A rental firm hires scaffolding to building sites. Crews there still carry boards, deck panels and fittings by hand along walkways and ramps. The firm wants a battery-driven, remote-controlled transporter that runs on rails laid from its own scaffold tube. Crews set it up in the morning, load it from either side, send it back and forth all day, and take it apart again for the next site.

Hired equipment is dropped, stood on, left in the rain and used by people who have never seen it before. Whatever suffers most should be replaceable from the yard's own stock or with hand tools. The size of the load carrier should be adaptable on site. A flat battery must not strand a load on the track.

The maker is a builder of site equipment. It has sheet-metal, machining, plastics, welding and assembly shops, and regular suppliers of castings, mouldings, extrusions, finishes, electronics and standard parts.

| Need | Target or limit |
|---|---|
| Volume | 100 sets a year |
| Load | 500 kg, including deck panels 660 x 1829 mm |
| Speed | 360 mm/s |
| Gradient, fully loaded | climb and hold 5 %, dry or wet |
| Working time | 8 h on one charge |
| Rails | scaffold tube 48.6 x 2.4 mm, JIS G 3444 |
| Heaviest item carried to the track | 35 kg, by two people |
| Walkway | 1.2 m wide |
| Loading height above the deck | 300 mm at most |
| Weather | outdoors, light rain, 0 to 40 °C |
| Safety | stops on touching a person ahead, in either direction, and before the rails end; holds with the power off; emergency stop to ISO 13850 |
| Price | €15,000 a set at most, with a short starter track |

# The design

**What the slope asks for**

I allow 54 kg for a load carrier and 56 kg for the drive, so 610 kg moves. On 5 % the slope takes 610 x 9.81 x 0.05 = 299 N. A 2 % allowance for rolling adds 120 N, about 420 N in all. At 360 mm/s the set holds 0.5 x 610 x 0.36² = 40 J, which has to be stopped before a person is hurt or the rails end.

**1. Two tractors, one at each end of a plain cart**

A single tractor that pulls 420 N through its own weight, at a friction of 0.8, would weigh about 53 kg. The limit is 35 kg. Motors under the load would have more grip, but would tie the drive to one size of cart. Two tractors of about 28 kg share the pull at 210 N each, and each end has its own sensors. They face outward, and a link cable joins their stop circuits. Neither runs alone, so the leading end is always guarded. On the rack that a wet slope needs, grip no longer calls for two tractors or four driven wheels, but two still guard both ends and halve the load on a gearhead.

**2. A cart from the yard's own tubes**

A welded frame would be stiffer, but has one size and cannot be repaired on site. I clamp two 2.5 m tubes and six 1 m cross tubes together with scaffold clamps. This also serves the price.

- The gauge is 710 mm, which puts each rail's axis 41 mm outside the middle of a deck panel's side beam. The cross tubes then hardly bend.
- With an even load, each long tube carries 1225 N near each end, 500 mm inside the roller: 612 N m / 3835 mm³ = 160 MPa, against 235 MPa for plain tube steel.
- The cross tubes' tops lie 262 mm above the deck.
- Each roller carries (4900 + 530) / 4 = 1360 N. Nylon would take a flat when parked under that, so the rollers are C45 steel on sealed 6001 bearings. They float 3 mm to either side to follow their own rail.

**3. Wheels that steer themselves on a round tube**

Each wheel has a 40 mm rubber tread between flanges 8 mm deep. At that depth the tube is 36 mm wide, which leaves 2 mm to each side, so the crew must set the gauge within about 4 mm.

The core is glass-filled nylon, moulded round an aluminium hub. At 800 a year it earns an injection mould. The flange rings are laser cut and bolted on, so a bent one can be changed.

**4. All four wheels pull**

With one axle driven, only half the weight would grip: 110 N against the 210 N needed. A 25:15 chain drives the rear axle, and a 1:1 chain drives the front axle from it.

| Link in the drive | Needed or applied | Available |
|---|---|---|
| Motor and gearing, at the treads | 210 N | 0.4 N m x 50 x 0.75 x 25/15 x 0.95 / 0.096 m = 247 N |
| Gearhead | 15 N m | 16 N m |
| 17 mm axle, all torque on one | 24 N m, 45 MPa in shear on the 14 mm left at a keyway | C45 steel; bending comes on top |
| Brake, at the treads | 150 N to hold | 0.5 x 50 x 25/15 / 0.096 = 434 N |
| Dry grip | 210 N | 220 N (28 kg, friction 0.8) to 255 N (31 kg, 0.84) |

Speed is 3000 / 50 x 15/25 = 36 rpm, or 362 mm/s. The motor's chain pulls with 15 N m / 0.0229 m = 655 N. A steel angle 486 mm long takes this as a beam and keeps it out of the thin belly. The same pull, 74 mm from a bearing, bends the turning rear axle with about 43 N m: 90 MPa on the full 17 mm, before the link chain's pull and the keyway's notch. Its fatigue isn't shown; if the sum fails, the axle must be thicker.

The brake is applied by springs. A knob in the tail releases it while it is held out, so a tractor with a flat battery can be rolled by hand. If the knob stayed out, on a 5 % fall 299 - 120 = 179 N would run off with the set. A spring on the brake's lever therefore pulls it back with 30 N, against an estimated 5 N of drag in the rod's greased grommet. Both knobs face the cart, and nobody can walk beside that on the walkway, so cords must let the crew hold them out from the set's uphill end. Their way past the load, where nothing may snag them, has to be worked out; without them a flat battery strands the set, and that need is missed.

**5. A coupling that takes no weight off the wheels**

A rigid drawbar would lift a tractor at each change of gradient, and grip is already scarce. The flat aluminium rod is hinged on the cart and rides on the floor of a socket under the belly. Its 20° ramp lifts a sprung 16 mm pin, which drops into a slot. A quarter turn of a T-handle lifts the pin by 23 mm and stays open, so both hands are free.

**6. Feeling for people and for the end of the rails**

- **Hoop:** a soft nylon bow reaches about 380 mm ahead of the bumper. Its roots trip a switch after 5° and give way to 35°, about 170 mm at the middle. On dry, level rails the set skids 40 J / 440 N = 90 mm.
- **Bumper:** a bought safety edge, 548 mm long, on a square tube.
- **Rail roller:** it runs 310 mm ahead of the front axle and has dropped far enough after 20 mm, which leaves 290 mm. On wet, level rails (friction 0.3, 165 N) the skid is 240 mm.
- **End stop:** it stands 250 mm beyond the rails. The bumper leads the axle by 283 mm, so the wheels are still on the tube when it meets the stop.

Cams hold the hoop and rail switches closed while all is well, so a slipped switch also stops the drive.

**7. A body priced for 200 a year**

An injection mould for a cover 784 mm wide might cost €100,000, or €500 a cover in the first year. The covers are therefore vacuum formed from 3 mm ASA with 4° of draft, and nose and tail share one tool. The chassis is folded 5052 aluminium: one sheet makes the belly and both end walls, and two pans close the sides. The sheet-metal parts keep to four thicknesses.

**8. Power, boards and cables**

Each tractor has a 25.6 V, 15 Ah lithium iron phosphate battery: 768 Wh for the two, against an estimated mean of 90 W, loading stops included, x 8 h = 720 Wh. Motor, driver, contactor, battery, radio receiver, switches and signal light are bought; the controller and lamp boards are our own. Driver, contactor, fuses and controller stand on a raised deck, clear of a wet floor. Guards over the axles keep the cables off them. One loop lets the cover be lifted by 150 mm and unplugged.

**How the pieces are made**

- Laser cut and folded: chassis, brackets, hitch socket, stands and end stops.
- Sawn and drilled: handle beams and carrier bar. The coupling rod is also milled; the axles are milled for their keys and ground.
- Turned: hubs, hitch pin, bush and cap, rollers.
- Vacuum formed: cover, nose, tail.
- Moulded: wheel cores and tyres. Sintered nylon: hoop sockets.

**Order of assembly**

1. Press the nuts into the tray; fit the hitch and the gearmotor on its angle.
2. Close the side plates over the axles; fit the chains and tensioner.
3. Fit electronics, guards, sensor head, nose and tail.
4. Key on the wheels, strap in the battery, close the cover with six screws.
5. On site: stands, rail anchors and end stops, then rails, tractors, cart, link cable, hoops.

**Check against the brief**

- **Load, 500 kg:** met by calculation for an even load. With the weight toward one corner, a long tube yields at 235 / 160 = 1.5 times its even share; the worst placing has to be worked out and tested, and the loaded cross tubes moved toward the rollers if it fails. An inner rail joint 615 mm from the nearest stand would take about 190 MPa with a roller over it, so every joint lies on a stand, where it takes about 100 MPa at most. The longest span is the 1425 mm from a joint to the rail's anchor: 1360 N x 1425 mm / 4 = 485 N m, and about 130 MPa in the tube with a tractor's wheels beside the roller. The cart has no floor, so loose fittings have to ride in a crate or on a deck panel.
- **Speed:** met, 362 mm/s at the motor's rated speed.
- **5 %, dry:** to be tested; grip exceeds the need by as little as 5 %.
- **5 %, wet:** missed. 165 N holds the full load on about 2.8 %. A rack along the whole track and a pinion on each tractor must take driving, braking and holding off the tyres. With no slip to spare it, the gearhead has to bear the brake and its own friction, 0.5 x 50 / 0.75 = 33 N m; and the pinion must be held down, as teeth of 20° can lift it with 434 N / 0.75 x tan 20° = 211 N, while an axle carries 137 N.
- **8 h:** not shown; 6 % is spare with new batteries, and cold and age each take more. The batteries must grow, within the 35 kg, and the 90 W be measured.
- **Flat battery:** missed until the cords for the brake knobs are worked out.
- **Rail tube:** met, 48.6 x 2.4 mm; the yard's tubes need 8 mm pin holes.
- **35 kg:** to be tested; a tractor is estimated at 28 to 31 kg, which leaves 4 kg for the pinion, the stronger gearhead, the larger battery and the second rail roller.
- **1.2 m walkway:** met, 1.0 m over the cross tubes.
- **Loading height:** met, 262 mm on the cross tubes and 284 mm over the clamps' bolts beside the load.
- **Weather:** to be tested.
- **Dropped and stood on:** not worked out; the cover's ribs and the wheels need a sum and a test.
- **Repair and cart size:** hand tools free the clamped tubes and the wheels, thumb screws the hoops. Which other cart sizes bear 500 kg is still to be calculated.
- **Contact stop:** to be tested on dry, level rails. Missed on wet rails, and fully loaded on a dry 5 % fall (40 J / (440 - 299) N = 280 mm): the bow has to bend beyond its 170 mm. On the rack that fall takes 40 J / (2 x 434 - 299) N = 70 mm, plus the way run before the brake acts, which must be measured. The bow is 0.75 m wide and must span the cart's 1.0 m, or the cross tubes hit someone at the walkway's edge.
- **Stop before the rails end:** missed where only the rail without a roller has a gap, and at any gap on a wet 5 % fall, where 165 N of grip cannot hold 299 N and no end stop stands; otherwise to be tested. On wet, level track 50 mm, or 0.14 s, is left for the brake to act. On a fall the end stop may have to catch the set, which still gains speed on a wet 5 % and arrives with about 75 J; stop, bumper and carrier have yet to be sized for that. The one rail roller does not see a gap in the other rail alone, so that rail needs its own roller and switch, in series with the first, as the head plug's eight contacts are all taken.
- **Holding with the power off:** to be tested on dry rails; missed on wet ones above 2.8 %.
- **ISO 13850:** to be tested. The button opens two channels, and either one drops the contactor and applies the brakes.
- **Volume:** met; the processes suit 100 sets.
- **Price:** not costed. The yard-tube cart, vacuum forming, shared end tool and folded sheet serve it; the rack will add to it.

**Open points**

The model that follows has none of these changes yet.

- They hold up its release: rack, pinions and gearhead; second rail roller; wider bow; cords for the brake knobs; larger batteries.
- So do the sums still owed for the axles, an uneven load, other cart sizes, the end stops, and a set that is dropped or stood on.

design.py (build123d, millimetres) builds the pieces and their assembly, and ends with product, the parts list, where each made piece names the folder of its shop programs. Its other words: bodies: what moves as one, the first standing still; joins: how the copies of a body hold; joints: a tree, each at 0 in the pose drawn; stops: copies that meet at the end of a range; loops: pins that close a linkage; couples: gears, screws, belts and cables; followers: pushed along until they touch; springs: their two ends; cables: drawn only; order: each copy with the way it comes from, and how far; show: about six seconds of the product at work; stands: false if it is held, hung or bolted down; mounted: what a wall, door or bench holds; along: threaded on before the wire is fixed; carries: the load of its use; yearly: how many are made in a year; spec: the ratings, loads, sizes and flows of such a product; drives: what moves each axis; tools: tool points with their payload; unit: two parts of one bought reducer or screw. Part 1 of 5:

FILE: design.py
"""Pipe-rail haulage set for scaffold material: a battery tractor at each end of a tube cart, on its track."""
import functools
import math

from build123d import *

# x runs across the rails, the first tractor's nose points to -y. Heights are above the lowest point of the wheel flanges; ON_RAILS lifts them off the deck.

# ---- track and running gear
TUBE_D, TUBE_WALL = 48.6, 2.4  # scaffold tube, JIS G 3444
GAUGE = 710
RAIL_HEIGHT = 55  # tube's axis above the deck
CHAIN_PITCH = 9.525  # roller chain 06B-1, ISO 606
WHEELBASE = 37 * CHAIN_PITCH
AXLE_Y = WHEELBASE / 2
FLANGE_R, TREAD_R, TYRE_W = 104, 96, 40
AXLE_Z = FLANGE_R
RAIL_TOP = AXLE_Z - TREAD_R
LIFT = RAIL_HEIGHT + TUBE_D / 2 - RAIL_TOP
ON_RAILS = Pos(0, 0, LIFT)

# ---- stock sheet
THIN, SHEET, PLATE, THICK = 1.52, 2.28, 3.04, 4.76

# ---- top cover
COVER_W, COVER_L, COVER_WALL = 784, 606, 3
COVER_TOP, CROWN = 257, 22  # it falls by CROWN to its sides
COVER_BOW, COVER_CORNER, COVER_EDGE, COVER_DRAFT = 28, 30, 9, 4
BAND_W, BAND_DROP = 60, 7  # the top rolls off toward both ends
BEVEL_X, BEVEL_ANGLE, BEVEL_BLEND = 348, 16, 40  # and is bevelled along both sides
SKIRT_Z, SKIRT_R = 103, 405
SKIRT_SCREW_Z = 114
PANEL_Y, RECESS_W, RECESS_L, RECESS_Z, RECESS_EDGE = -44, 134, 176, 246, 6
WINDOW_W, WINDOW_L = 96, 140
PANEL_SCREWS = [(x, PANEL_Y + y) for x in (-55, 55) for y in (-75, 75)]
HANDLE_X, HANDLE_Y, HANDLE_SPAN, HANDLE_TOP = 220, -10, 150, 302
HANDLE_OVAL = (26, 17)
HANDLE_FEET = [(x, HANDLE_Y + y) for x in (-HANDLE_X, HANDLE_X) for y in (-HANDLE_SPAN / 2, HANDLE_SPAN / 2)]
COVER_SCREW_Y = 210
COVER_SCREWS = [(x, y) for x in (-HANDLE_X, HANDLE_X) for y in (-COVER_SCREW_Y, COVER_SCREW_Y)]
LIGHT_Y, LIGHT_D, LIGHT_TOP, LIGHT_LENS = 115, 70, 375, (316, 356)
LIGHT_SCREWS = [(25 * math.cos(a), LIGHT_Y + 25 * math.sin(a)) for a in map(math.radians, (90, 210, 330))]

# ---- chassis, nose and tail
BELLY, BODY_W, BODY_L, BODY_TOP = 54, 646, 520, 228
FLOOR = BELLY + SHEET
NOSE_W, NOSE_Y, NOSE_WALL, NOSE_BOW = 658, 306, 2.5, 30
NOSE_FACE, NOSE_FOOT = (100, 193), (78, 208)  # from and to: the face, and where its slopes meet the rim
NOSE_BOTTOM, NOSE_TOP, NOSE_ARCH = BELLY + 1, 247, 18
NOSE_SCREWS, NOSE_HOLE = [(-180, 69), (180, 69), (0, 216)], 5.5
GRILLE_Z, GRILLE_PITCH, GRILLE_RINGS = 147, 4.6, 6
PORT_Z, PORT_SEAL, PORT_SEALED = 165, 1, 0.85  # the fittings' rubber washers, free and squeezed
FREEWHEEL_AT, FREEWHEEL_HOLE = (27.5, 178), 12  # x and z of the brake's pull rod, and its hole in the tail
TAIL_PORTS = {"link": (-85, PORT_Z, 16.5), "release": (-14.5, 124.5, 16.5), "switch": (40, PORT_Z, 12.2), "charge": (85, PORT_Z, 16.5),
              "freewheel": (-FREEWHEEL_AT[0], FREEWHEEL_AT[1], FREEWHEEL_HOLE)}  # x, z and hole
TRAY_LIP, SIDE_LIP = 66, 22
SIDE_X, END_Y = BODY_W / 2, BODY_L / 2
RIVET_X = SIDE_X - 14
BEAM_W, BEAM_T, BEAM_L, BLOCK = 31.75, 6.35, 460, 30
BEAM_TOP = BODY_TOP + BEAM_T
STAY_Z, STAY_W, STAY_RIVETS = 131, 56, [(-21, 143), (21, 143)]
DECK_TOP, SIDE_SCREW = BODY_TOP - SHEET, (0, 70)
RIB_X, RIB_Y, RIB_T, BOND, SEAL_W, SEAL_T, SEAL_GAP = 310, 240, 6, 0.03, 9, 6, 4
GASKET_T, LIGHT_SEAT = 2, COVER_TOP + 1.5

# ---- control panel
PANEL_Z = RECESS_Z + 0.7 * GASKET_T + THIN  # its top face, on the squeezed gasket
STOP_AT, BUTTONS_AT = (-25, -75), [(30, -95), (30, -55), (30, 5)]
LAMPS_AT = [(-35, -35), (-15, -35), *[(x, y) for y in (-10, 15) for x in (-40, -25, -10)], (30, -15)]
LAMP_POSTS, LAMP_POST_H, BOARD_T = [(-41, -47), (6, -47), (6, 19)], 10, 1.6
LAMP_BOARD = [(-46, -52), (12, -52), (12, -36), (36, -36), (36, -11), (12, -11), (12, 24), (-46, 24)]
LAMP_BOARD_Z = PANEL_Z - LAMP_POST_H - BOARD_T
DRAIN_AT, DRAIN_D, DRAIN_NOTCH, SPIGOT = (-62, -32), 6, 8, (15, 2, 9, 21)  # rain leaves the recess here; the spigot's flange, its thickness, tip and length
PIPE_D, PIPE_BORE, PIPE_Z, PIPE_HOLE = 16, 13, (47, 232), 22  # its downpipe through the belly
LAMP_PLUGS = {"harness": (-18, -22.5), "buttons": (-16, -46)}

# ---- wheels and axles
AXLE_D, AXLE_PLAY, KEY, KEY_SUNK = 17, 0.03, 5, 3  # parallel key ISO 773
AXLE_THREAD, AXLE_DRILLED, KEYWAY_TO = 17, 21, AXLE_D / 2 + 2.3
RING_BORE_R, WHEEL_BOLT_R, WHEEL_BOLTS, SPOKES = 62.5, 73, 12, 6
RIM_R, CORE_WALL, CORE_DRAFT, SPOKE_W, HUB_AF, HUB_HALF = 82, 4, 1, 14, 28.575, TYRE_W / 2
BEARING_BOLTS, BEARING_FLANGE, BEARING_RING = 56, 7, (2, 19.5)  # flange unit UFL003
BEARING_X = SIDE_X - SHEET
GRUB_Z, KEY_HOLE = 16.5, 5  # a hexagon key reaches the bearings' set screws through the belly, which drains there too
HUB_NOSE_D, HUB_NOSE, HUB_CHAMFER = 26, GAUGE / 2 - BEARING_X + BEARING_RING[0], 2  # it reaches the bearing's inner ring
WHEEL_FLOAT = 0.5  # the end washers clamp on the axle, and leave each wheel this play
AXLE_L = GAUGE + 2 * (HUB_HALF + WHEEL_FLOAT)
HUB_GROOVE, HUB_GROOVE_D, CORE_BOSS_R = 5, 28.2, 18.3
WHEEL_KEY_L, SPROCKET_KEY_L, SPROCKET_KEY_X = 25, 45, 265

# ---- drive: 3000 rpm / 50 * 15 / 25 = 36 rpm at the wheels, 362 mm/s
GEAR_RATIO, MOTOR_TEETH, AXLE_TEETH, LINK_TEETH, DRIVE_LINKS, LINK_LINKS = 50, 15, 25, 16, 44, 90
ROLLER_D, TOOTH_W, LINK_PLATE_H = 6.35, 5.3, 8.26
LINK_X, DRIVE_X, GEARHEAD_X = 288, 240, 222
GEARHEAD_D, GEARHEAD_L, GEARHEAD_PCD, PILOT_D, OUTPUT_D, MOTOR_D, MOTOR_L, BRAKE_L = 62, 72, 52, 40, 14, 57, 96, 25
MOUNT_W, MOUNT_L, MOUNT_FOOT, MOUNT_WEB, MOUNT_BOLT_X, CHAIN_SLOT = 100, 486, 32, (18, 34), 243, 6
TENSIONER_D, TENSIONER_W, TENSIONER_THROW, TENSIONER_HOLE, TENSIONER_Y, TENSIONER_SPACER, WASHER_T = 46, 16, 12, 6.6, -50, 20, 1.6
LINK_HUB, AXLE_HUB, MOTOR_HUB = 37, 57, 34
GUARD_Z, GUARD_L, GUARD_SCREWS = 186, 380, [(-60, 200), (60, 200)]
AXLE_GUARD_X, AXLE_GUARD_IN, AXLE_GUARD_LOW, AXLE_GUARD_LEGS, AXLE_GUARD_FOOT = (-299, 228), 15, 93, (-200, 170), (36, 19)
FREEWHEEL_D, FREEWHEEL_THREAD, FREEWHEEL_STROKE, BRAKE_LEVER_T, ROD_GROMMET_BORE = 5, 12, 30, 3, 4.6  # the grommet grips the rod lightly, so that it springs back
CLEVIS, CLEVIS_L, KNOB = 10, 20, (20, 18)  # fork head DIN 71752 G 5 x 10


def pitch_radius(teeth):
    return CHAIN_PITCH / 2 / math.sin(math.pi / teeth)


def chain_span(big, small, links):
    """Distance between two sprockets that a closed chain of so many links fits without slack."""
    lean = 0
    for _ in range(8):
        span = (links - (big + small) / 2 - (big - small) * lean / math.pi) * CHAIN_PITCH / 2 / math.cos(lean)
        lean = math.asin((pitch_radius(big) - pitch_radius(small)) / span)
    return span


MOTOR_Y = AXLE_Y - chain_span(AXLE_TEETH, MOTOR_TEETH, DRIVE_LINKS)
MOUNT_BOLTS = [(MOUNT_BOLT_X, y) for y in (15 - MOUNT_L / 2, MOTOR_Y - 39, MOTOR_Y + 39, MOUNT_L / 2 - 15)]
TENSIONER_Z = AXLE_Z + pitch_radius(LINK_TEETH) + LINK_PLATE_H / 2 + TENSIONER_D / 2 - TENSIONER_THROW  # its bolt

# ---- battery and electrics
BATTERY, BATTERY_X, PAD_T, STRAP_W = (181, 152, 110), -200, 3, 50
BATTERY_Z = FLOOR + THIN + PAD_T - 0.8
BATTERY_TOP = BATTERY_Z + BATTERY[2]
BATTERY_BOLTS = [(BATTERY_X, y) for y in (-92, 92)]
POLES = {"plus": (BATTERY_X + 68, -55, BATTERY_TOP + 8), "minus": (BATTERY_X + 68, 55, BATTERY_TOP + 8)}
DECK_X, DECK_Y, DECK_L, DECK_Z = (-100, 214), -80, 130, 76
DECK_RIVETS = [(x, DECK_Y + y) for x in (-85, 145) for y in (-76, 76)]
BOARD_AT, BOARD, BOARD_POST_H = (42, DECK_Y), (124, 122), 10
BOARD_HOLES = [(x * (BOARD[0] / 2 - 4.5), y * (BOARD[1] / 2 - 4.5)) for x in (-1, 1) for y in (-1, 1)] + [(0, -43), (0, 43)]
BOARD_Z = DECK_Z - THIN + BOARD_POST_H
BOARD_PLUGS = {  # middle of each socket on the controller board
    "speaker": (-47, -53), "contactor": (-33, -53), "head": (-9, -53), "receiver": (23, -53), "driver": (42, -53),
    "supply": (-45, 53), "brake": (-31, 53), "light": (-17, 53), "stop": (-4, 53), "panel": (17, 53), "link": (41, 53)}
DRIVER_AT, CONTACTOR_AT, FUSE_AT = (162, DECK_Y), (-48, DECK_Y), (-83, DECK_Y)
DRIVER_HOLES, EAR_HOLES = [(x, y) for x in (-44, 44) for y in (-45, 45)], [(0, -34), (0, 34)]
DECK_SCREWS = [(u + x, v + y) for (u, v), holes in ((DRIVER_AT, DRIVER_HOLES), (CONTACTOR_AT, EAR_HOLES), (FUSE_AT, EAR_HOLES)) for x, y in holes]
SPEAKER_POSTS, SPEAKER_POST_H, SPEAKER_LEAD = [(21, GRILLE_Z + 21), (-21, GRILLE_Z - 21)], 25, (-20, GRILLE_Z + 8)
RECEIVER_AT, RECEIVER_EARS, RECEIVER_Y = (140, 150), (-37, 37), END_Y - SHEET + BOARD_POST_H
GROMMET_HOLE, CABLE_D, CORE_D, CORES_AT = 16, 5, 1.6, (-2.5, 2.5)  # through each wall grommet goes a cable, or two cores of 0.5 mm2
HEAD_SOCKET_Y, HEAD_OUTLET, SENSOR_LEADS = -215, (-250, 31), {"hoop left": -6, "bumper": -2, "rail": 2, "hoop right": 6}  # x of each lead under the belly
LINK_D, LINK_CABLE_X, LINK_PLUG_L = 6, 200, 42
LEAD_D, LEADS_Z, LEAD_CLIP_Y, CARRIER_OUTLET = 3, 42, -335, 22
COVER_CLIP_Y, GUARD_CLIP_X, CLIP_WAY = 70, 16, 8  # clips under the cover and on the front axle's guard; cables lie so far from a clip's face

# ---- sensor head
CARRIER, CARRIER_WALL, CARRIER_CORNER, CARRIER_Y = 31.75, 1.6, 1.5, -420
CARRIER_Z, CARRIER_TOP = BELLY + CARRIER / 2, BELLY + CARRIER
CARRIER_BOLTS, SADDLE_BOLTS, BUMPER_SCREWS, BUMPER_LEAD = (-110, 110), (-345, -333, 333, 345), (-190, 190), (-225, 62)
SUPPORT_W, SUPPORT_LIP, SUPPORT_RETURN, SUPPORT_END = 280, 18, 10, -110
SUPPORT_HOLES = {12: [(0, -295)], 3.2: [(-71, -282), (71, -282), (0, -275), (0, -383)]}
SUPPORT_BOLTS = [(x, y) for x in (-115, 115) for y in (-243, -125)]
BUMPER_L, BUMPER_H, BUMPER_DEEP, BUMPER_CAP = 548, 30, 24, 28
HOLDER, HOLDER_L, HOLDER_LEAN, HOLDER_FOOT = 25.4, 78, 30, (-411, 55)
SADDLE_L, SADDLE_H = 28, 24
HOOP_AXIS, HOOP_PIVOT, HOOP_SEAT, HOOP_SPRING, HOOP_SWING = 15, (18, 42), 50, (26, 31), 35  # measured from the holder's front face and foot
HOOP_EMPTY = 8  # the arm is its socket's stop: without it the socket tips so far forward, and its switch opens
ARM_D, ARM_WALL, ARM_LEGS, ARM_BEND, ARM_R, SIGHT_HOLE = 12.7, 1.2, (102, 130), 38, 40, (3, 22)
HOOP_D, HOOP_BORE, HOOP_PLUG, HOOP_BOW, HOOP_APEX = 10, 8, 25, (125, 215), (0, -835, 268)
PIN_D, PIN_HOLE = 6, 6.2
SWITCH, SWITCH_FOOT, SWITCH_HOLES, SWITCH_HOLE, SWITCH_SLOT = (6.4, 10.2, 19.8), 2.9, (-4.75, 4.75), 2.35, 1.2  # subminiature switch 20 x 10 with a roller lever
# A cam holds each switch closed while all is well, so that a slipped switch or a bent lever stops the drive too. The lever is free at 12.5 degrees, closes at 5 and may go down to 2
LEVER_HINGE, LEVER_L, LEVER_W, LEVER_RISE, LEVER_ROLLER, LEVER_HELD, LEVER_RANGE = (7.6, 8.6), 16, 3.6, 3.4, (4.8, 3), 3.4, (12.5, 2)
HOOP_CAM, HOOP_CAM_LOW, HOOP_DWELL, HOOP_RAMP, HOOP_CAM_END, HOOP_FOLLOWER = 24, 20.5, (3.5, 6), 9, 40, 5  # radii, then degrees back from straight below the pivot
HOOP_LEAD, LEAD_HOLE = (8.6, 13), 5
SENSOR_D, SENSOR_W, FORK_W, FORK_ARM, FORK_RISE, FORK_PIVOT_Y, FORK_UP, FORK_DOWN, FORK_TAIL = 40, 50, 56, 58, 2, -428, 9, 7, 26
FORK_Z = RAIL_TOP + SENSOR_D / 2 - FORK_RISE
# The roller runs 310 ahead of the front axle, so a kink of 5 % lifts or drops it by 15.5. The switch stays closed from 16 up to 18 down, and the fork drops on to 23
FORK_CAM, FORK_DWELL, FORK_RAMP, FORK_FOLLOWER = 28, (-22, 11), (24, -30), -7
BRACKET_W, BRACKET_Y, BRACKET_LIPS_Z = FORK_W + 0.3 + 2 * (WASHER_T + THIN), (-455, -409), (43.2, 44)
FORK_SPRING_Y, RAIL_LEAD_AT, BRACKET_EAR = -445, (315, 64), (-380, 22)

# ---- hitch
SOCKET_W, SOCKET_Z, SOCKET_Y, SOCKET_LIP = 90, 13, (160, END_Y), (78, 22, 11)  # the lip's width, length and drop
SOCKET_BOLTS, HITCH_PLATE = [(x, y) for x in (-60, 60) for y in (172, 243)], (144, 94)
HITCH_Y, HITCH_D, HITCH_STEM, HITCH_PLAY, HITCH_TIP, HITCH_LIFT = 228, 16, 10, 0.05, 20.5, 24.5
BUSH_AF, BUSH_THREAD, BUSH_Z, BUSH_ROOF, BUSH_TOP, LOWER_BUSH, UPPER_BUSH = 28.575, 24, 49, 104, 117, (18, 15), (12, 10)  # the pin runs dry in two PTFE bushes
CAP_D, CAP_T, CAP_HUB, CAP_H = 52, 3, 16, 20
RELEASE_SQUARE, RELEASE_TURN, RELEASE_ARM, RELEASE_PAST, RELEASE_Y, RELEASE_HOLE = 8, 90, 29, 10, HITCH_Y + 15, 20
ROD_W, ROD_T, ROD_Z, ROD_Y = 76.2, 19.05, SOCKET_Z + SHEET, (170, 524)
ROD_LAND, ROD_RAMP, ROD_LEAD_IN, ROD_SLOT, ROD_PLAY = (3.5, 4.5), 20, (10, 25), (28, 20, 4), 1.5
ROD_PIN_D, ROD_STOP_L, ROD_HINGE_Y, ROD_GAP = 10, 100, 470, 7.2  # the rod is hinged, so that a bent cart or an uneven track takes no weight off the tractor
ROD_CARRIER_IN, ROD_CARRIER_Y, ROD_CARRIER_TOP = 78, (425, 690), ROD_Z + ROD_T + ROD_GAP + PLATE

# ---- cart and track, clamped together on site to suit the load
TRACK_Y, RAIL_L, SHORT_RAIL_L, RAIL_SEAM = 1070, 5500, 1500, 1
TRACK_L = RAIL_L + RAIL_SEAM + SHORT_RAIL_L
RAIL_JOINT, RAIL_PIN, RAIL_PIN_Y = (42.7, 2.3, 300), (8, 50), 75
STAND_W, STAND_L, STANDS_Y = 66, 90, [TRACK_Y + (RAIL_L - SHORT_RAIL_L) / 4 * k for k in range(-2, 3)]  # the first and the last lie under the rails' joints
ANCHOR_IN, ANCHOR_L, ANCHOR_H, ANCHOR_SLOT, ANCHOR_PIN_L = TUBE_D + 2, 70, 66, 4, 65  # the slots leave the rails room to grow in the sun
END_STOP, END_STOP_FOOT, END_STOP_GAP = (200, 150, 158), 35, 250
CART_Y, CART_ROLLER_Y, CROSS_L, CROSS_Y = (385, 2885), 430, 1000, (520, 670, 930)  # its front half; the rear half and the second tractor are the same, turned round
CART_ROLLER_D, WAIST_D, GROOVE_R, CART_ROLLER_W, CART_ROLLER_BORE, CART_BEARING = 60, 40, 25, 56, 24, (12, 28, 8)
YOKE_IN, YOKE_L, YOKE_UP, YOKE_BOLT = 66, 60, 34, 8
THRUST_RING = (12.2, 16, 2)  # each roller floats by 3 to either side to follow its own rail; then its bearing's inner ring meets this, and its face stays 2 off the cheek
YOKE_PIN, YOKE_PINS = (5, 12), [(-15, 0), (15, 0)]  # they keep the yoke square to its clamp
CLAMP_SEAT, CLAMP_APART = 38, 62
CART_AXLE_Z = RAIL_TOP + WAIST_D / 2
YOKE_TOP = CART_AXLE_Z + YOKE_UP + THICK
LONG_Z = YOKE_TOP + CLAMP_SEAT
CROSS_Z = LONG_Z + CLAMP_APART
HANGER_X, HANGER_W, HANGER_BOLT_X = 88, 50, 15
LOAD, LOAD_Y, LOAD_COUNT = (660, 1829, 80), 720, 5

UP = (Align.CENTER, Align.CENTER, Align.MIN)
DOWN = (Align.CENTER, Align.CENTER, Align.MAX)


def at(origin, z_dir, x_dir=None):
    """A place whose z axis points along z_dir."""
    return Location(Plane(origin, x_dir=x_dir, z_dir=z_dir))


def slope(degrees):
    return math.tan(math.radians(degrees))


def polar(radius, degrees):
    return Vector(radius, 0).rotate(Axis.Z, degrees)


def cover_z(x):
    """Height of the cover's crowned top."""
    return COVER_TOP - CROWN * (x / (COVER_W / 2)) ** 2


def bent(t, *points):
    """Section of a bent sheet, t thick, whose middle runs through the points; inside radius t."""
    points = [Vector(p) for p in points]
    ways = [(b - a).normalized() for a, b in zip(points, points[1:])]
    lefts = [Vector(-w.Y, w.X) for w in ways]
    mitres = [lefts[0], *((m + n) / (1 + m.dot(n)) for m, n in zip(lefts, lefts[1:])), lefts[-1]]
    with BuildSketch(mode=Mode.PRIVATE) as section:
        with BuildLine():
            Polyline(*[p + m * t / 2 for p, m in zip(points, mitres)], *[p - m * t / 2 for p, m in zip(points, mitres)][::-1], close=True)
        make_face()
        for p, m, before, after in zip(points[1:], mitres[1:], ways, ways[1:]):
            inward = math.copysign(t / 2, before.cross(after).Z)
            fillet(section.vertices().sort_by_distance(p - m * inward)[0], 2 * t)
            fillet(section.vertices().sort_by_distance(p + m * inward)[0], t)
    return section.sketch


def bores(plane, d, spots, reach=1000):
    """Round holes square to a plane, to be subtracted."""
    with BuildPart(mode=Mode.PRIVATE) as holes:
        with Locations(*[plane.location * Pos(*spot) for spot in spots]):
            Cylinder(d / 2, 2 * reach)
    return holes.part


def slots(plane, d, length, spots, reach=1000):
    """Slots along a plane's x, to be subtracted."""
    with BuildPart(mode=Mode.PRIVATE) as holes:
        with BuildSketch(plane):
            with Locations(*spots):
                SlotCenterToCenter(length, d)
        extrude(amount=reach, both=True)
    return holes.part


def turned(*outline):
    """A solid of revolution about z from its outline, (radius, z)."""
    with BuildPart(mode=Mode.PRIVATE) as solid:
        with BuildSketch(Plane.XZ):
            with BuildLine():
                Polyline(*outline, close=True)
            make_face()
        revolve(axis=Axis.Z)
    return solid.part


def ring(bore, outside, height):
    return turned((bore / 2, 0), (outside / 2, 0), (outside / 2, height), (bore / 2, height))


# ======== skin


@functools.cache
def cover_form(inset):
    """The cover's solid outer form, or with inset the room under it."""
    low, high = SKIRT_Z - 20, COVER_TOP + 5
    with BuildPart() as roof:
        for side in (-1, 0, 1):
            x = side * (COVER_W / 2 + 10)
            top, end = cover_z(x) - inset, COVER_L / 2 + 20 - abs(side) * COVER_BOW
            with BuildSketch(Plane.YZ.offset(x)):
                with BuildLine():
                    Line((BAND_W - end, top), (end - BAND_W, top))
                    for way in (-1, 1):
                        TangentArc((way * (end - BAND_W), top), (way * end, top - BAND_DROP), tangent=(way, 0))
                    Polyline((-end, top - BAND_DROP), (-end, low - 5), (end, low - 5), (end, top - BAND_DROP))
                make_face()
        loft()
        for side in (-1, 1):
            split(bisect_by=Plane((side * BEVEL_X, 0, cover_z(BEVEL_X)), z_dir=(side * slope(BEVEL_ANGLE), 0, 1)).offset(-inset), keep=Keep.BOTTOM)
        bevels = [f for f in roof.faces().filter_by(GeomType.PLANE) if f.normal_at().Z > 0.5]
        fillet([e for f in bevels for e in f.edges() if all(abs(v.X) < COVER_W / 2 for v in e.vertices())], BEVEL_BLEND - inset)
    with BuildPart() as form:
        for z in (low, high):
            side = COVER_W / 2 - inset - (z - SKIRT_Z) * slope(COVER_DRAFT)
            end = COVER_L / 2 - inset - (z - cover_z(COVER_W / 2)) * slope(COVER_DRAFT)
            with BuildSketch(Plane.XY.offset(z)) as plan:
                with BuildLine():
                    for way in (-1, 1):
                        ThreePointArc((-side, way * (end - COVER_BOW)), (0, way * end), (side, way * (end - COVER_BOW)))
                        Line((way * side, COVER_BOW - end), (way * side, end - COVER_BOW))
                make_face()
                fillet(plan.vertices(), COVER_CORNER - inset)
        loft(ruled=True)
        add(roof.part, mode=Mode.INTERSECT)
        walls = [f for f in form.faces() if abs(f.normal_at().Z) < 0.5]
        shoulder = [e for f in walls for e in f.edges() if e.bounding_box().min.Z > BODY_TOP - 20]
        fillet(shoulder, COVER_EDGE - inset)
        for z, grow in ((RECESS_Z - inset, inset), (high, inset + 1.5)):  # recess for the control panel
            with BuildSketch(Plane.XY.offset(z)):
                with Locations((0, PANEL_Y)):
                    RectangleRounded(RECESS_W + 2 * grow, RECESS_L + 2 * grow, 10 + grow)
        loft(ruled=True, mode=Mode.SUBTRACT)
        recess = [e for e in form.edges() if abs(e.center().X) < RECESS_W and abs(e.center().Y - PANEL_Y) < RECESS_L and e.center().Z > BODY_TOP]
        fillet([e for e in recess if e.bounding_box().min.Z > RECESS_Z + 1], RECESS_EDGE - inset)
    return form.part


def skirt_screw(side):
    """On the outside of a skirt, pointing out."""
    x = COVER_W / 2 - (SKIRT_SCREW_Z - SKIRT_Z) * slope(COVER_DRAFT)
    return at((side * x, 0, SKIRT_SCREW_Z), (side, 0, slope(COVER_DRAFT)))


COVER_HOLES, COVER_SINK, SKIRT_HOLE = {4.5: LIGHT_SCREWS, 3.4: PANEL_SCREWS, DRAIN_D: [DRAIN_AT]}, (5.5, 11.2), 4.5


def cover_openings():
    """For the panel, the handles' feet and the light's cable."""
    with BuildSketch(mode=Mode.PRIVATE) as openings:
        with Locations((0, PANEL_Y)):
            RectangleRounded(WINDOW_W, WINDOW_L, 6)
        with Locations(*HANDLE_FEET):
            SlotOverall(HANDLE_OVAL[0] + 1, HANDLE_OVAL[1] + 1)
        with Locations((0, LIGHT_Y)):
            Circle(7)
    return openings.sketch


def make_top_cover():
    with BuildPart() as cover:
        add(cover_form(0))
        add(cover_form(COVER_WALL), mode=Mode.SUBTRACT)
        with Locations(at((0, 0, SKIRT_Z + SKIRT_R), (1, 0, 0), (0, 0, 1))):  # one arc trims the skirts and arches both lips
            Cylinder(SKIRT_R, 2 * COVER_W, mode=Mode.INTERSECT)
        with BuildSketch(Plane.XY.offset(BODY_TOP)):
            add(cover_openings())
            for d, spots in COVER_HOLES.items():
                with Locations(*spots):
                    Circle(d / 2)
        extrude(amount=40, mode=Mode.SUBTRACT)
        with Locations(*[(x, y, cover_z(x)) for x, y in COVER_SCREWS]):
            CounterSinkHole(COVER_SINK[0] / 2, COVER_SINK[1] / 2, 10, 90)
        with Locations(skirt_screw(-1), skirt_screw(1)):
            Cylinder(SKIRT_HOLE / 2, 12, mode=Mode.SUBTRACT)
    return cover.part


NOSE_ARC = (-NOSE_W / 2, NOSE_TOP - NOSE_ARCH), (0, NOSE_TOP), (NOSE_W / 2, NOSE_TOP - NOSE_ARCH)
NOSE_R = ((NOSE_W / 2) ** 2 + NOSE_BOW ** 2) / (2 * NOSE_BOW)


@functools.cache
def nose_form(inset):
    """The bowed bulge of nose and tail on its flat rim, or with inset the room behind it."""
    back, rim = -BODY_L / 2, -BODY_L / 2 - NOSE_WALL + inset
    with BuildPart() as form:
        with BuildSketch():
            with Locations((0, NOSE_R - NOSE_Y)):
                Circle(NOSE_R - inset)
            with Locations((0, back + 10)):
                Trapezoid(NOSE_W - 2 * inset + 1, 100, 87, rotation=180, align=(Align.CENTER, Align.MIN), mode=Mode.INTERSECT)
        extrude(amount=NOSE_TOP)
        with BuildSketch(Plane.YZ):
            with BuildLine():
                ends = []
                for foot, face, way in zip(NOSE_FOOT, NOSE_FACE, (1, -1)):
                    rise = (face - foot) / (NOSE_Y - BODY_L / 2 - NOSE_WALL)
                    shift = way * inset * math.hypot(1, rise)
                    ends += [(-NOSE_Y + run, face + shift - run * rise) for run in (60, -5)][::way]
                Polyline(*ends, close=True)
            make_face()
        extrude(amount=NOSE_W, both=True, mode=Mode.INTERSECT)
        fillet([e for e in form.edges() if e.bounding_box().min.Y < back + 9], 8 - inset)
        with Locations((0, rim, BELLY - 20)):
            Box(NOSE_W + 40, 20 + 2 * NOSE_WALL, NOSE_TOP, align=(Align.CENTER, Align.MIN, Align.MIN))
    return form.part


@functools.cache
def end_shell():
    with BuildPart() as shell:
        add(nose_form(0))
        add(nose_form(NOSE_WALL), mode=Mode.SUBTRACT)
        with BuildSketch(Plane.XZ):  # its top edge follows the cover's crown
            with BuildLine():
                Polyline(NOSE_ARC[0], (-NOSE_W / 2, NOSE_BOTTOM), (NOSE_W / 2, NOSE_BOTTOM), NOSE_ARC[-1])
                ThreePointArc(*NOSE_ARC)
            make_face()
            with Locations(*NOSE_SCREWS):
                Circle(NOSE_HOLE / 2, mode=Mode.SUBTRACT)
        extrude(amount=NOSE_Y + 1, mode=Mode.INTERSECT)
    return shell.part


def grille():
    """The speaker's holes, (x, z, diameter): a hexagon that stands on its point, fading out in smaller holes."""
    holes = []
    for i in range(-GRILLE_RINGS - 1, GRILLE_RINGS + 2):
        for j in range(-GRILLE_RINGS - 1, GRILLE_RINGS + 2):
            x, z = i * GRILLE_PITCH * math.cos(math.pi / 6), (j + i / 2) * GRILLE_PITCH
            if max(abs(i), abs(j), abs(i + j)) <= GRILLE_RINGS:
                holes.append((x, GRILLE_Z + z, 2.8))
            elif math.hypot(x, z) < (GRILLE_RINGS + 0.6) * GRILLE_PITCH:
                holes.append((x, GRILLE_Z + z, 1.5))
    return holes


def make_nose():
    with BuildPart() as nose:
        add(end_shell())
        with BuildSketch(Plane.XZ):
            for d in {hole[2] for hole in grille()}:
                with Locations(*[hole[:2] for hole in grille() if hole[2] == d]):
                    Circle(d / 2)
        extrude(amount=NOSE_Y + 1, mode=Mode.SUBTRACT)
    return nose.part


def port(name):
    """On the outside of the tail, as it lies before it is turned round; z points out."""
    x, z, _ = TAIL_PORTS[name]
    out = Vector(x, -math.sqrt(NOSE_R ** 2 - x ** 2))
    return at(out + (0, NOSE_R - NOSE_Y, z), out, (0, 0, 1))


def make_tail():
    with BuildPart() as tail:
        add(end_shell())
        for name, (*_, d) in TAIL_PORTS.items():
            with Locations(port(name)):
                Cylinder(d / 2, 10, mode=Mode.SUBTRACT)
    return tail.part


def make_handle():
    """Oval pull handle, tapped M8 in both feet."""
    height = HANDLE_TOP - BEAM_TOP - HANDLE_OVAL[1] / 2
    with BuildPart() as handle:
        with BuildLine(Plane.YZ):
            FilletPolyline((-HANDLE_SPAN / 2, 0), (-HANDLE_SPAN / 2, height), (HANDLE_SPAN / 2, height), (HANDLE_SPAN / 2, 0), radius=20)
        with BuildSketch():
            with Locations((0, -HANDLE_SPAN / 2)):
                SlotOverall(*HANDLE_OVAL)
        sweep()
        with GridLocations(0, HANDLE_SPAN, 1, 2):
            Cylinder(4, 16, align=UP, mode=Mode.SUBTRACT)
    return handle.part


def make_light_base():
    with BuildPart() as base:
        Cylinder(LIGHT_D / 2, LIGHT_LENS[0] - LIGHT_SEAT, align=UP)
        with Locations((0, 0, 14)):
            Cylinder(LIGHT_D / 2 - 2.5, LIGHT_LENS[0] - LIGHT_SEAT - 17, align=UP, mode=Mode.SUBTRACT)
        Cylinder(7, 14, align=UP, mode=Mode.SUBTRACT)
        with Locations(*[(x, y - LIGHT_Y) for x, y in LIGHT_SCREWS]):
            Cylinder(2, 12, align=UP, mode=Mode.SUBTRACT)
    return base.part


def make_light_lens():
    with BuildPart() as lens:
        Cylinder(LIGHT_D / 2, LIGHT_LENS[1] - LIGHT_LENS[0], align=UP)
        Cylinder(LIGHT_D / 2 - 2.5, LIGHT_LENS[1] - LIGHT_LENS[0], align=UP, mode=Mode.SUBTRACT)
    return lens.part


def make_light_leds():
    """Three boards round a post"""
    with BuildPart() as leds:
        Cylinder(16, 2, align=UP)
        with BuildSketch():
            RegularPolygon(12, 3, rotation=60)
        extrude(amount=34)
        with PolarLocations(6, 3):
            with Locations((0, 0, 12), (0, 0, 24)):
                Box(3, 5, 5)
    return leds.part


def make_light_cap():
    height = LIGHT_TOP - LIGHT_LENS[1]
    with BuildPart() as cap:
        Cylinder(LIGHT_D / 2, height, align=UP)
        fillet(cap.edges().sort_by(Axis.Z)[-1], 2.5)
        Cylinder(LIGHT_D / 2 - 2.5, height - 4, align=UP, mode=Mode.SUBTRACT)
        with BuildSketch(Plane.XY.offset(height)):  # ring round the centre screw's plug
            Circle(9)
            Circle(6, mode=Mode.SUBTRACT)
        extrude(amount=-1, mode=Mode.SUBTRACT)
    return cap.part


def make_cover_block():
    """Bonded under the cover, which it follows; x points outward"""
    with BuildPart() as block:
        with BuildSketch(Plane.XZ):
            with BuildLine():
                Polyline((-BLOCK / 2, 0), (BLOCK / 2, 0), *[(x, cover_z(HANDLE_X + x) - COVER_WALL - BEAM_TOP) for x in (BLOCK / 2, -BLOCK / 2)], close=True)
            make_face()
        extrude(amount=BLOCK / 2, both=True)
        fillet(block.edges().filter_by(Axis.Z), 4)
        Cylinder(3, 2 * BLOCK, mode=Mode.SUBTRACT)
    return block.part


BEAM_HOLES = {5.5: [(0, y) for _, y in COVER_SCREWS[:2]], 9: [(0, y) for _, y in HANDLE_FEET[:2]]}


def make_handle_beam():
    with BuildPart() as beam:
        Box(BEAM_W, BEAM_L, BEAM_T, align=UP)
        for d, spots in BEAM_HOLES.items():
            add(bores(Plane.XY, d, spots), mode=Mode.SUBTRACT)
    return beam.part


def make_light_gasket():
    with BuildPart() as gasket:
        add(ring(16, LIGHT_D - 2, GASKET_T))
        add(bores(Plane.XY, 4.5, [(x, y - LIGHT_Y) for x, y in LIGHT_SCREWS]), mode=Mode.SUBTRACT)
    return gasket.part


def make_handle_seal():
    """Bonded under the cover; its lip grips a handle's foot"""
    with BuildPart() as seal:
        with BuildSketch():
            SlotOverall(HANDLE_OVAL[0] + 14, HANDLE_OVAL[1] + 14)
            SlotOverall(HANDLE_OVAL[0] - 1, HANDLE_OVAL[1] - 1, mode=Mode.SUBTRACT)
        extrude(amount=-GASKET_T)
    return seal.part


def seal_way(height, step):
    """Along one side of the chassis, (y, z), so high above it; the side plate's lip lies a sheet lower than the tray's."""
    step = END_Y - TRAY_LIP - step
    half = [(RIB_Y - RIB_T / 2, BODY_TOP + height), (step, BODY_TOP + height), (step, DECK_TOP + height)]
    return [*half, *[(-y, z) for y, z in half[::-1]]]


def make_end_rib():
    """Four ribs stiffen the cover and press on the foam tape"""
    half, foot = RIB_X + RIB_T / 2, BODY_TOP + SEAL_GAP
    top = [(x, cover_z(x) - COVER_WALL - BOND) for x in (-half, 0, half)]
    with BuildPart() as rib:
        with BuildSketch(Plane.XZ):
            with BuildLine():
                Polyline(top[0], (-half, foot), (half, foot), top[-1])
                ThreePointArc(*top)
            make_face()
        extrude(amount=RIB_T / 2, both=True)
    return rib.part


def make_side_rib():
    foot, top = seal_way(SEAL_GAP, SEAL_T - 0.5), cover_z(RIB_X + RIB_T / 2) - COVER_WALL
    with BuildPart() as rib:
        with BuildSketch(Plane.YZ):
            with BuildLine():
                Polyline(*foot, (foot[-1][0], top), (foot[0][0], top), close=True)
            make_face()
        extrude(amount=RIB_T / 2, both=True)
    return rib.part


def make_lid_seal():
    with BuildPart() as seal:
        for side in (-1, 1):
            with BuildSketch(Plane.YZ.offset(side * RIB_X)):
                with BuildLine():
                    Polyline(*seal_way(0, 0), *seal_way(SEAL_T, SEAL_T)[::-1], close=True)
                make_face()
            extrude(amount=SEAL_W / 2, both=True)
            with Locations((0, side * RIB_Y, BODY_TOP)):
                Box(2 * RIB_X + SEAL_W, SEAL_W, SEAL_T, align=UP)
    return seal.part


# ======== control panel


def panel_outline():
    with BuildSketch(mode=Mode.PRIVATE) as outline:
        with Locations((0, PANEL_Y)):
            RectangleRounded(RECESS_W - 3, RECESS_L - 3, 8.5)
        SlotCenterPoint((-RECESS_W / 2, DRAIN_AT[1]), DRAIN_AT, DRAIN_NOTCH, mode=Mode.SUBTRACT)
    return outline.sketch


def make_control_panel():
    with BuildPart() as panel:
        with BuildSketch():
            add(panel_outline())
            for d, spots in ((3.4, PANEL_SCREWS), (16.2, [STOP_AT, *BUTTONS_AT]), (3.1, LAMPS_AT), (4.2, LAMP_POSTS)):
                with Locations(*spots):
                    Circle(d / 2, mode=Mode.SUBTRACT)
        extrude(amount=-THIN)
    return panel.part


def make_panel_gasket():
    """Its holes close round the screws"""
    with BuildPart() as gasket:
        with BuildSketch():
            add(panel_outline())
            with Locations((0, PANEL_Y)):
                RectangleRounded(WINDOW_W, WINDOW_L, 6, mode=Mode.SUBTRACT)
            with Locations(*PANEL_SCREWS):
                Circle(1.3, mode=Mode.SUBTRACT)
        extrude(amount=GASKET_T)
    return gasket.part


def make_drain_spigot():
    """Bonded under the recess; it dips into the downpipe, so that the cover lifts off freely"""
    flange, thick, tip, length = SPIGOT
    return turned((DRAIN_D / 2, 0), (flange / 2, 0), (flange / 2, -thick), (tip / 2 + 1, -thick), (tip / 2, -length), (DRAIN_D / 2, -length))


BLIND_THREAD = 4


def make_blind_post():
    """Clinch standoff M3, closed toward the weather."""
    return turned((0, 0), (2.1, 0), (2.1, LAMP_POST_H), (1.5, LAMP_POST_H), (1.5, LAMP_POST_H - BLIND_THREAD), (0, LAMP_POST_H - BLIND_THREAD))


def make_lamp_board():
    with BuildPart() as board:
        with BuildSketch() as outline:
            Polygon(*LAMP_BOARD, align=None)
            fillet(outline.vertices(), 1.5)
            with Locations(*LAMP_POSTS):
                Circle(1.6, mode=Mode.SUBTRACT)
        extrude(amount=BOARD_T)
    return board.part


def make_light_pipe():
    with BuildPart() as pipe:
        add(turned((0, 2.5 - LAMP_POST_H), (1.5, 2.5 - LAMP_POST_H), (1.5, 0), (2.3, 0), (2.3, 0.6), (1.2, 1.3), (0, 1.3)))
    return pipe.part


def make_stop_body():
    """Collar, M16 x 1 barrel and contacts of the emergency stop; z = 0 is the yellow disc's top."""
    with BuildPart() as body:
        add(turned((0, -28), (7.5, -28), (7.5, -10), (8, -10), (8, 0), (10, 0), (10, 5), (6.7, 5), (6.7, 0), (0, 0)))
        with Locations((0, 0, -28)):
            with GridLocations(7, 7, 2, 2):
                Box(2.8, 0.5, 6, align=DOWN)
    return body.part


def make_stop_head():
    with BuildPart() as head:
        add(turned((0, 4), (6.6, 4), (6.6, 13), (15, 13), (15, 27), (0, 27)))
        fillet(head.edges().sort_by(Axis.Z)[-1], 4)
        with BuildSketch(Plane.XY.offset(27)):  # arrows that show the way to release it
            for a in (0, 120, 240):
                SlotArc(CenterArc((0, 0), 7, a, 70), 1.2)
        extrude(amount=-0.6, mode=Mode.SUBTRACT)
    return head.part


def make_button_body():
    with BuildPart() as body:
        add(turned((0, -22), (7, -22), (7, -10), (8, -10), (8, 0), (11, 0), (11, 2.5), (10, 3.5), (7.6, 3.5), (7.6, 0.5), (0, 0.5)))
        with Locations((0, 0, -22)):
            with GridLocations(6, 0, 2, 1):
                Box(0.5, 2.8, 5, align=DOWN)
    return body.part


def make_button_cap():
    with BuildPart() as cap:
        with Locations((0, 0, 2)):
            Cylinder(7.5, 3.5, align=UP)
        fillet(cap.edges().sort_by(Axis.Z)[-1], 1.5)
    return cap.part


# ======== chassis

WALL_X, WALL_Y = SIDE_X - SHEET / 2, END_Y - SHEET / 2
FLOOR_RIVETS = [(x, y) for x in (-RIVET_X, RIVET_X) for y in (-235, -90, 90, 235)]
END_RIVETS = [(x, z) for x in (-RIVET_X, RIVET_X) for z in (116, 180)]
TOP_RIVETS = [(x, y) for x in (-RIVET_X, RIVET_X) for y in (-225, 225)]
BEARING_HOLES = [(y + v, AXLE_Z) for y in (-AXLE_Y, AXLE_Y) for v in (-BEARING_BOLTS / 2, BEARING_BOLTS / 2)]
KEY_HOLES = [(side * (BEARING_X - GRUB_Z), y) for side in (-1, 1) for y in (-AXLE_Y, AXLE_Y)]
REAR_GROMMETS = {name: (-x * (NOSE_R - NOSE_Y + WALL_Y) / math.sqrt(NOSE_R ** 2 - x ** 2), z) for name, (x, z, _) in TAIL_PORTS.items()}  # in line with the fittings
AXLE_GUARD_RIVET_Y = 9 - AXLE_GUARD_IN - THIN - AXLE_GUARD_FOOT[1]
AXLE_GUARD_RIVETS = [(x, y + AXLE_GUARD_RIVET_Y) for y in (-AXLE_Y, AXLE_Y) for x in AXLE_GUARD_LEGS]
FRONT, REAR, BOTTOM, TOP = Plane.XZ.offset(WALL_Y), Plane.XZ.offset(-WALL_Y), Plane.XY.offset(BELLY), Plane.XY.offset(BODY_TOP)


def make_chassis_tray():
    """Belly, front and rear wall in one sheet, with lips that carry the cover."""
    low, high = BELLY + SHEET / 2, BODY_TOP - SHEET / 2
    with BuildPart() as tray:
        with BuildSketch(Plane.YZ):
            add(bent(SHEET, (TRAY_LIP - END_Y, high), (-WALL_Y, high), (-WALL_Y, low), (WALL_Y, low), (WALL_Y, high), (END_Y - TRAY_LIP, high)))
        extrude(amount=SIDE_X, both=True)
        for wall, d, spots in (
                (BOTTOM, 4.2, FLOOR_RIVETS + DECK_RIVETS + AXLE_GUARD_RIVETS), (BOTTOM, KEY_HOLE, KEY_HOLES), (BOTTOM, 8.7, SUPPORT_BOLTS), (BOTTOM, 6.6, SOCKET_BOLTS), (BOTTOM, 6, BATTERY_BOLTS),
                (BOTTOM, BUSH_THREAD + 0.4, [(0, HITCH_Y)]), (BOTTOM, 16.5, [(0, HEAD_SOCKET_Y)]), (BOTTOM, PIPE_HOLE, [DRAIN_AT]),
                (TOP, 4.2, TOP_RIVETS), (TOP, 6.4, COVER_SCREWS),
                (FRONT, 4.2, END_RIVETS + SPEAKER_POSTS + [(RECEIVER_AT[0] + x, RECEIVER_AT[1]) for x in RECEIVER_EARS]), (FRONT, 5.4, NOSE_SCREWS), (FRONT, GROMMET_HOLE, [SPEAKER_LEAD, RECEIVER_AT]),
                (REAR, 4.2, END_RIVETS), (REAR, 5.4, NOSE_SCREWS), (REAR, GROMMET_HOLE, [REAR_GROMMETS[name] for name in ("link", "switch", "charge")]), (REAR, RELEASE_HOLE, [REAR_GROMMETS["release"]]),
                (REAR, GROMMET_HOLE, [FREEWHEEL_AT])):
            add(bores(wall, d, spots, 4), mode=Mode.SUBTRACT)
        with BuildSketch(BOTTOM):  # they set the drive chain's slack
            with Locations(*MOUNT_BOLTS):
                SlotCenterToCenter(CHAIN_SLOT, 6.6, rotation=90)
        extrude(amount=SHEET, mode=Mode.SUBTRACT)
    return tray.part


def side_plate(geared):
    """A pan that closes the tray's right side and carries two bearings."""
    low, high, end, lip = FLOOR + SHEET / 2, DECK_TOP - SHEET / 2, END_Y - 1.5 * SHEET, SIDE_X - SIDE_LIP
    with BuildPart() as plate:
        with BuildSketch(Plane.XZ):
            add(bent(SHEET, (lip, low), (WALL_X, low), (WALL_X, high), (lip, high)))
        extrude(amount=END_Y - 4 * SHEET, both=True)
        with BuildSketch(Plane.XY.offset(FLOOR + 3 * SHEET)):
            add(bent(SHEET, (lip, -end), (WALL_X, -end), (WALL_X, end), (lip, end)))
        extrude(amount=DECK_TOP - FLOOR - 6 * SHEET)
        add(bores(BOTTOM, 4.2, FLOOR_RIVETS, 6), mode=Mode.SUBTRACT)
        add(slots(BOTTOM, KEY_HOLE + 2, 6, [(x - 3, y) for x, y in KEY_HOLES[2:]], 6), mode=Mode.SUBTRACT)
        add(bores(TOP, 4.2, TOP_RIVETS, 6), mode=Mode.SUBTRACT)
        add(bores(Plane.XZ, 4.2, END_RIVETS), mode=Mode.SUBTRACT)
        holes = [(HUB_NOSE_D + 2, [(-AXLE_Y, AXLE_Z), (AXLE_Y, AXLE_Z)]), (6.6, BEARING_HOLES), (4.2, STAY_RIVETS), (6.4, [SIDE_SCREW])]
        if geared:
            holes += [(6.6, [(TENSIONER_Y, TENSIONER_Z)]), (4.5, GUARD_SCREWS)]
        for d, spots in holes:
            add(bores(Plane.YZ.offset(WALL_X), d, spots, SHEET), mode=Mode.SUBTRACT)
    return plate.part


def make_right_side_plate():
    return side_plate(True)


def make_left_side_plate():
    """Drawn on the right like its fellow, and turned round in the assembly."""
    return side_plate(False)


def make_corner_seal():
    """Sealant in the bend relief at a corner of a side plate; z = 0 is the plate's outer face."""
    with BuildPart() as bead:
        Box(3 * SHEET, 3 * SHEET, SIDE_LIP, align=(Align.MIN, Align.MIN, Align.MAX))
        fillet(bead.edges().filter_by(Axis.Z).sort_by_distance((0, 0, 0))[0], SHEET)
    return bead.part

def make_skirt_stay():
    seat = skirt_screw(1) * Pos(0, 0, -COVER_WALL - THIN / 2)
    middle = lambda z: (seat.position.X - (z - seat.position.Z) * slope(COVER_DRAFT), z)
    with BuildPart() as stay:
        with BuildSketch(Plane.XZ):
            add(bent(THIN, (SIDE_X + THIN / 2, STAY_Z + 22), (SIDE_X + THIN / 2, STAY_Z), middle(STAY_Z), middle(SKIRT_SCREW_Z - 8)))
        extrude(amount=STAY_W / 2, both=True)
        add(bores(Plane.YZ.offset(SIDE_X), 4.2, STAY_RIVETS, 4), mode=Mode.SUBTRACT)
        with Locations(seat):
            Cylinder(2.7, 6, mode=Mode.SUBTRACT)
    return stay.part


# ======== wheels and axles


def make_wheel_hub():
    """Moulded into the core; z points outward and the keyway lies on +x"""
    with BuildPart() as hub:
        with BuildSketch():
            RegularPolygon(HUB_AF / 2, 6, major_radius=False)
        extrude(amount=HUB_NOSE, both=True)
        bore, nose = AXLE_D / 2, HUB_NOSE_D / 2
        add(turned((bore, 0.5 - HUB_NOSE), (bore + 0.5, -HUB_NOSE), (nose - HUB_CHAMFER, -HUB_NOSE), (nose, HUB_CHAMFER - HUB_NOSE), (nose, -HUB_HALF), (20, -HUB_HALF), (20, -HUB_GROOVE / 2), (HUB_GROOVE_D / 2, -HUB_GROOVE / 2),
                   (HUB_GROOVE_D / 2, HUB_GROOVE / 2), (20, HUB_GROOVE / 2), (20, HUB_HALF), (bore + 0.5, HUB_HALF), (bore, HUB_HALF - 0.5)), mode=Mode.INTERSECT)
        Box(KEYWAY_TO, KEY, 4 * HUB_NOSE, align=(Align.MIN, Align.CENTER, Align.CENTER), mode=Mode.SUBTRACT)
    return hub.part


@functools.cache
def core_form():
    """The wheel core before its hub is taken out; it parts at z = 0."""
    half, web, lean = TYRE_W / 2, CORE_WALL / 2, slope(CORE_DRAFT)
    with BuildPart() as core:
        add(turned((RING_BORE_R, 0), (RIM_R, 0), (RIM_R - half * lean, half), (RIM_R - CORE_WALL + half * lean, half), (RIM_R - CORE_WALL, web), (RING_BORE_R + web * lean, web)))
        Cone(CORE_BOSS_R, CORE_BOSS_R - half * lean, half, align=UP)
        with PolarLocations(WHEEL_BOLT_R, WHEEL_BOLTS):
            Cone(6.6, 6.6 - half * lean, half, align=UP)
        for width, height in ((SPOKE_W, web), (CORE_WALL + 0.6, half - 3)):  # each spoke is a cross
            with BuildSketch():
                with PolarLocations(0, SPOKES):
                    Rectangle(WHEEL_BOLT_R - 4, width, align=(Align.MIN, Align.CENTER))
            extrude(amount=height, taper=CORE_DRAFT)
        with PolarLocations(WHEEL_BOLT_R, WHEEL_BOLTS):
            Cone(2.7, 2.7 + half * lean / 2, half, align=UP, mode=Mode.SUBTRACT)
        mirror(about=Plane.XY)
    return core.part


def make_wheel_core():
    with BuildPart() as core:
        add(core_form())
        add(make_wheel_hub(), mode=Mode.SUBTRACT)
        Cylinder(HUB_NOSE_D / 2 - 1, TYRE_W, mode=Mode.SUBTRACT)
    return core.part


def make_tyre():
    with BuildPart() as tyre:
        Cylinder(TREAD_R, TYRE_W)
        Cylinder(RIM_R - 0.4, TYRE_W, mode=Mode.SUBTRACT)
        chamfer(tyre.edges().filter_by(GeomType.CIRCLE), 0.8)
    return tyre.part


def make_flange_ring():
    with BuildPart() as flange:
        with BuildSketch():
            Circle(FLANGE_R)
            Circle(RING_BORE_R, mode=Mode.SUBTRACT)
            with PolarLocations(WHEEL_BOLT_R, WHEEL_BOLTS):
                Circle(2.75, mode=Mode.SUBTRACT)
        extrude(amount=SHEET)
    return flange.part


AXLE_KEYS = [(-GAUGE / 2, WHEEL_KEY_L), (SPROCKET_KEY_X, SPROCKET_KEY_L), (GAUGE / 2, WHEEL_KEY_L)]  # middle and length


def make_axle():
    """Along x with its keyways up"""
    with BuildPart() as axle:
        Cylinder((AXLE_D - AXLE_PLAY) / 2, AXLE_L, rotation=(0, 90, 0))
        chamfer(axle.edges().filter_by(GeomType.CIRCLE), 0.3)
        with BuildSketch(Plane.XY.offset(AXLE_D / 2 - KEY_SUNK)):
            for x, length in AXLE_KEYS:
                with Locations((x, 0)):
                    SlotOverall(length, KEY)
        extrude(amount=KEY, mode=Mode.SUBTRACT)
        for side in (-1, 1):
            with Locations(at((side * AXLE_L / 2, 0, 0), (side, 0, 0))):
                Cylinder(4, AXLE_THREAD, align=DOWN, mode=Mode.SUBTRACT)
                Cylinder(3.4, AXLE_DRILLED, align=DOWN, mode=Mode.SUBTRACT)
    return axle.part


def make_key(length):
    with BuildPart() as key:
        with BuildSketch():
            SlotOverall(length, KEY)
        extrude(amount=KEY)
    return key.part


def make_bearing_housing():
    """Two-bolt flange; z points away from the wall."""
    with BuildPart() as housing:
        with BuildSketch() as flange:
            Circle(20.5)
            with GridLocations(BEARING_BOLTS, 0, 2, 1):
                Circle(7.5)
            make_hull()
        extrude(amount=BEARING_FLANGE)
        Cylinder(20.3, 14, align=UP)
        add(turned((0, 0), (15.5, 0), (15.5, BEARING_RING[0]), (17.5, BEARING_RING[0]), (17.5, 12), (16.5, 12), (16.5, 14), (0, 14)), mode=Mode.SUBTRACT)
        add(bores(Plane.XY, 7, [(-BEARING_BOLTS / 2, 0), (BEARING_BOLTS / 2, 0)]), mode=Mode.SUBTRACT)
    return housing.part


GRUBS = [at((0, 0, GRUB_Z), polar(1, angle)) for angle in (90, 210)]


def make_bearing_inner_ring():
    with BuildPart() as inner:
        add(turned((AXLE_D / 2, BEARING_RING[0]), (11.5, BEARING_RING[0]), (11.5, 12.1), (14, 12.1), (14, BEARING_RING[1]), (AXLE_D / 2, BEARING_RING[1])))
        with Locations(*GRUBS):
            Cylinder(2, 15, align=UP, mode=Mode.SUBTRACT)
    return inner.part


def make_v_ring():
    """As sold: it is stretched onto the hub, and the side plate at z = 0 bends its lip."""
    bore = HUB_NOSE_D / 2 - 0.5
    with BuildPart() as seal:
        add(turned((bore, 2), (14.5, 2), (16.5, -1.2), (17.6, -1.2), (15.2, 3.5), (17, 3.5), (17, 7), (bore, 7)))
    return seal.part
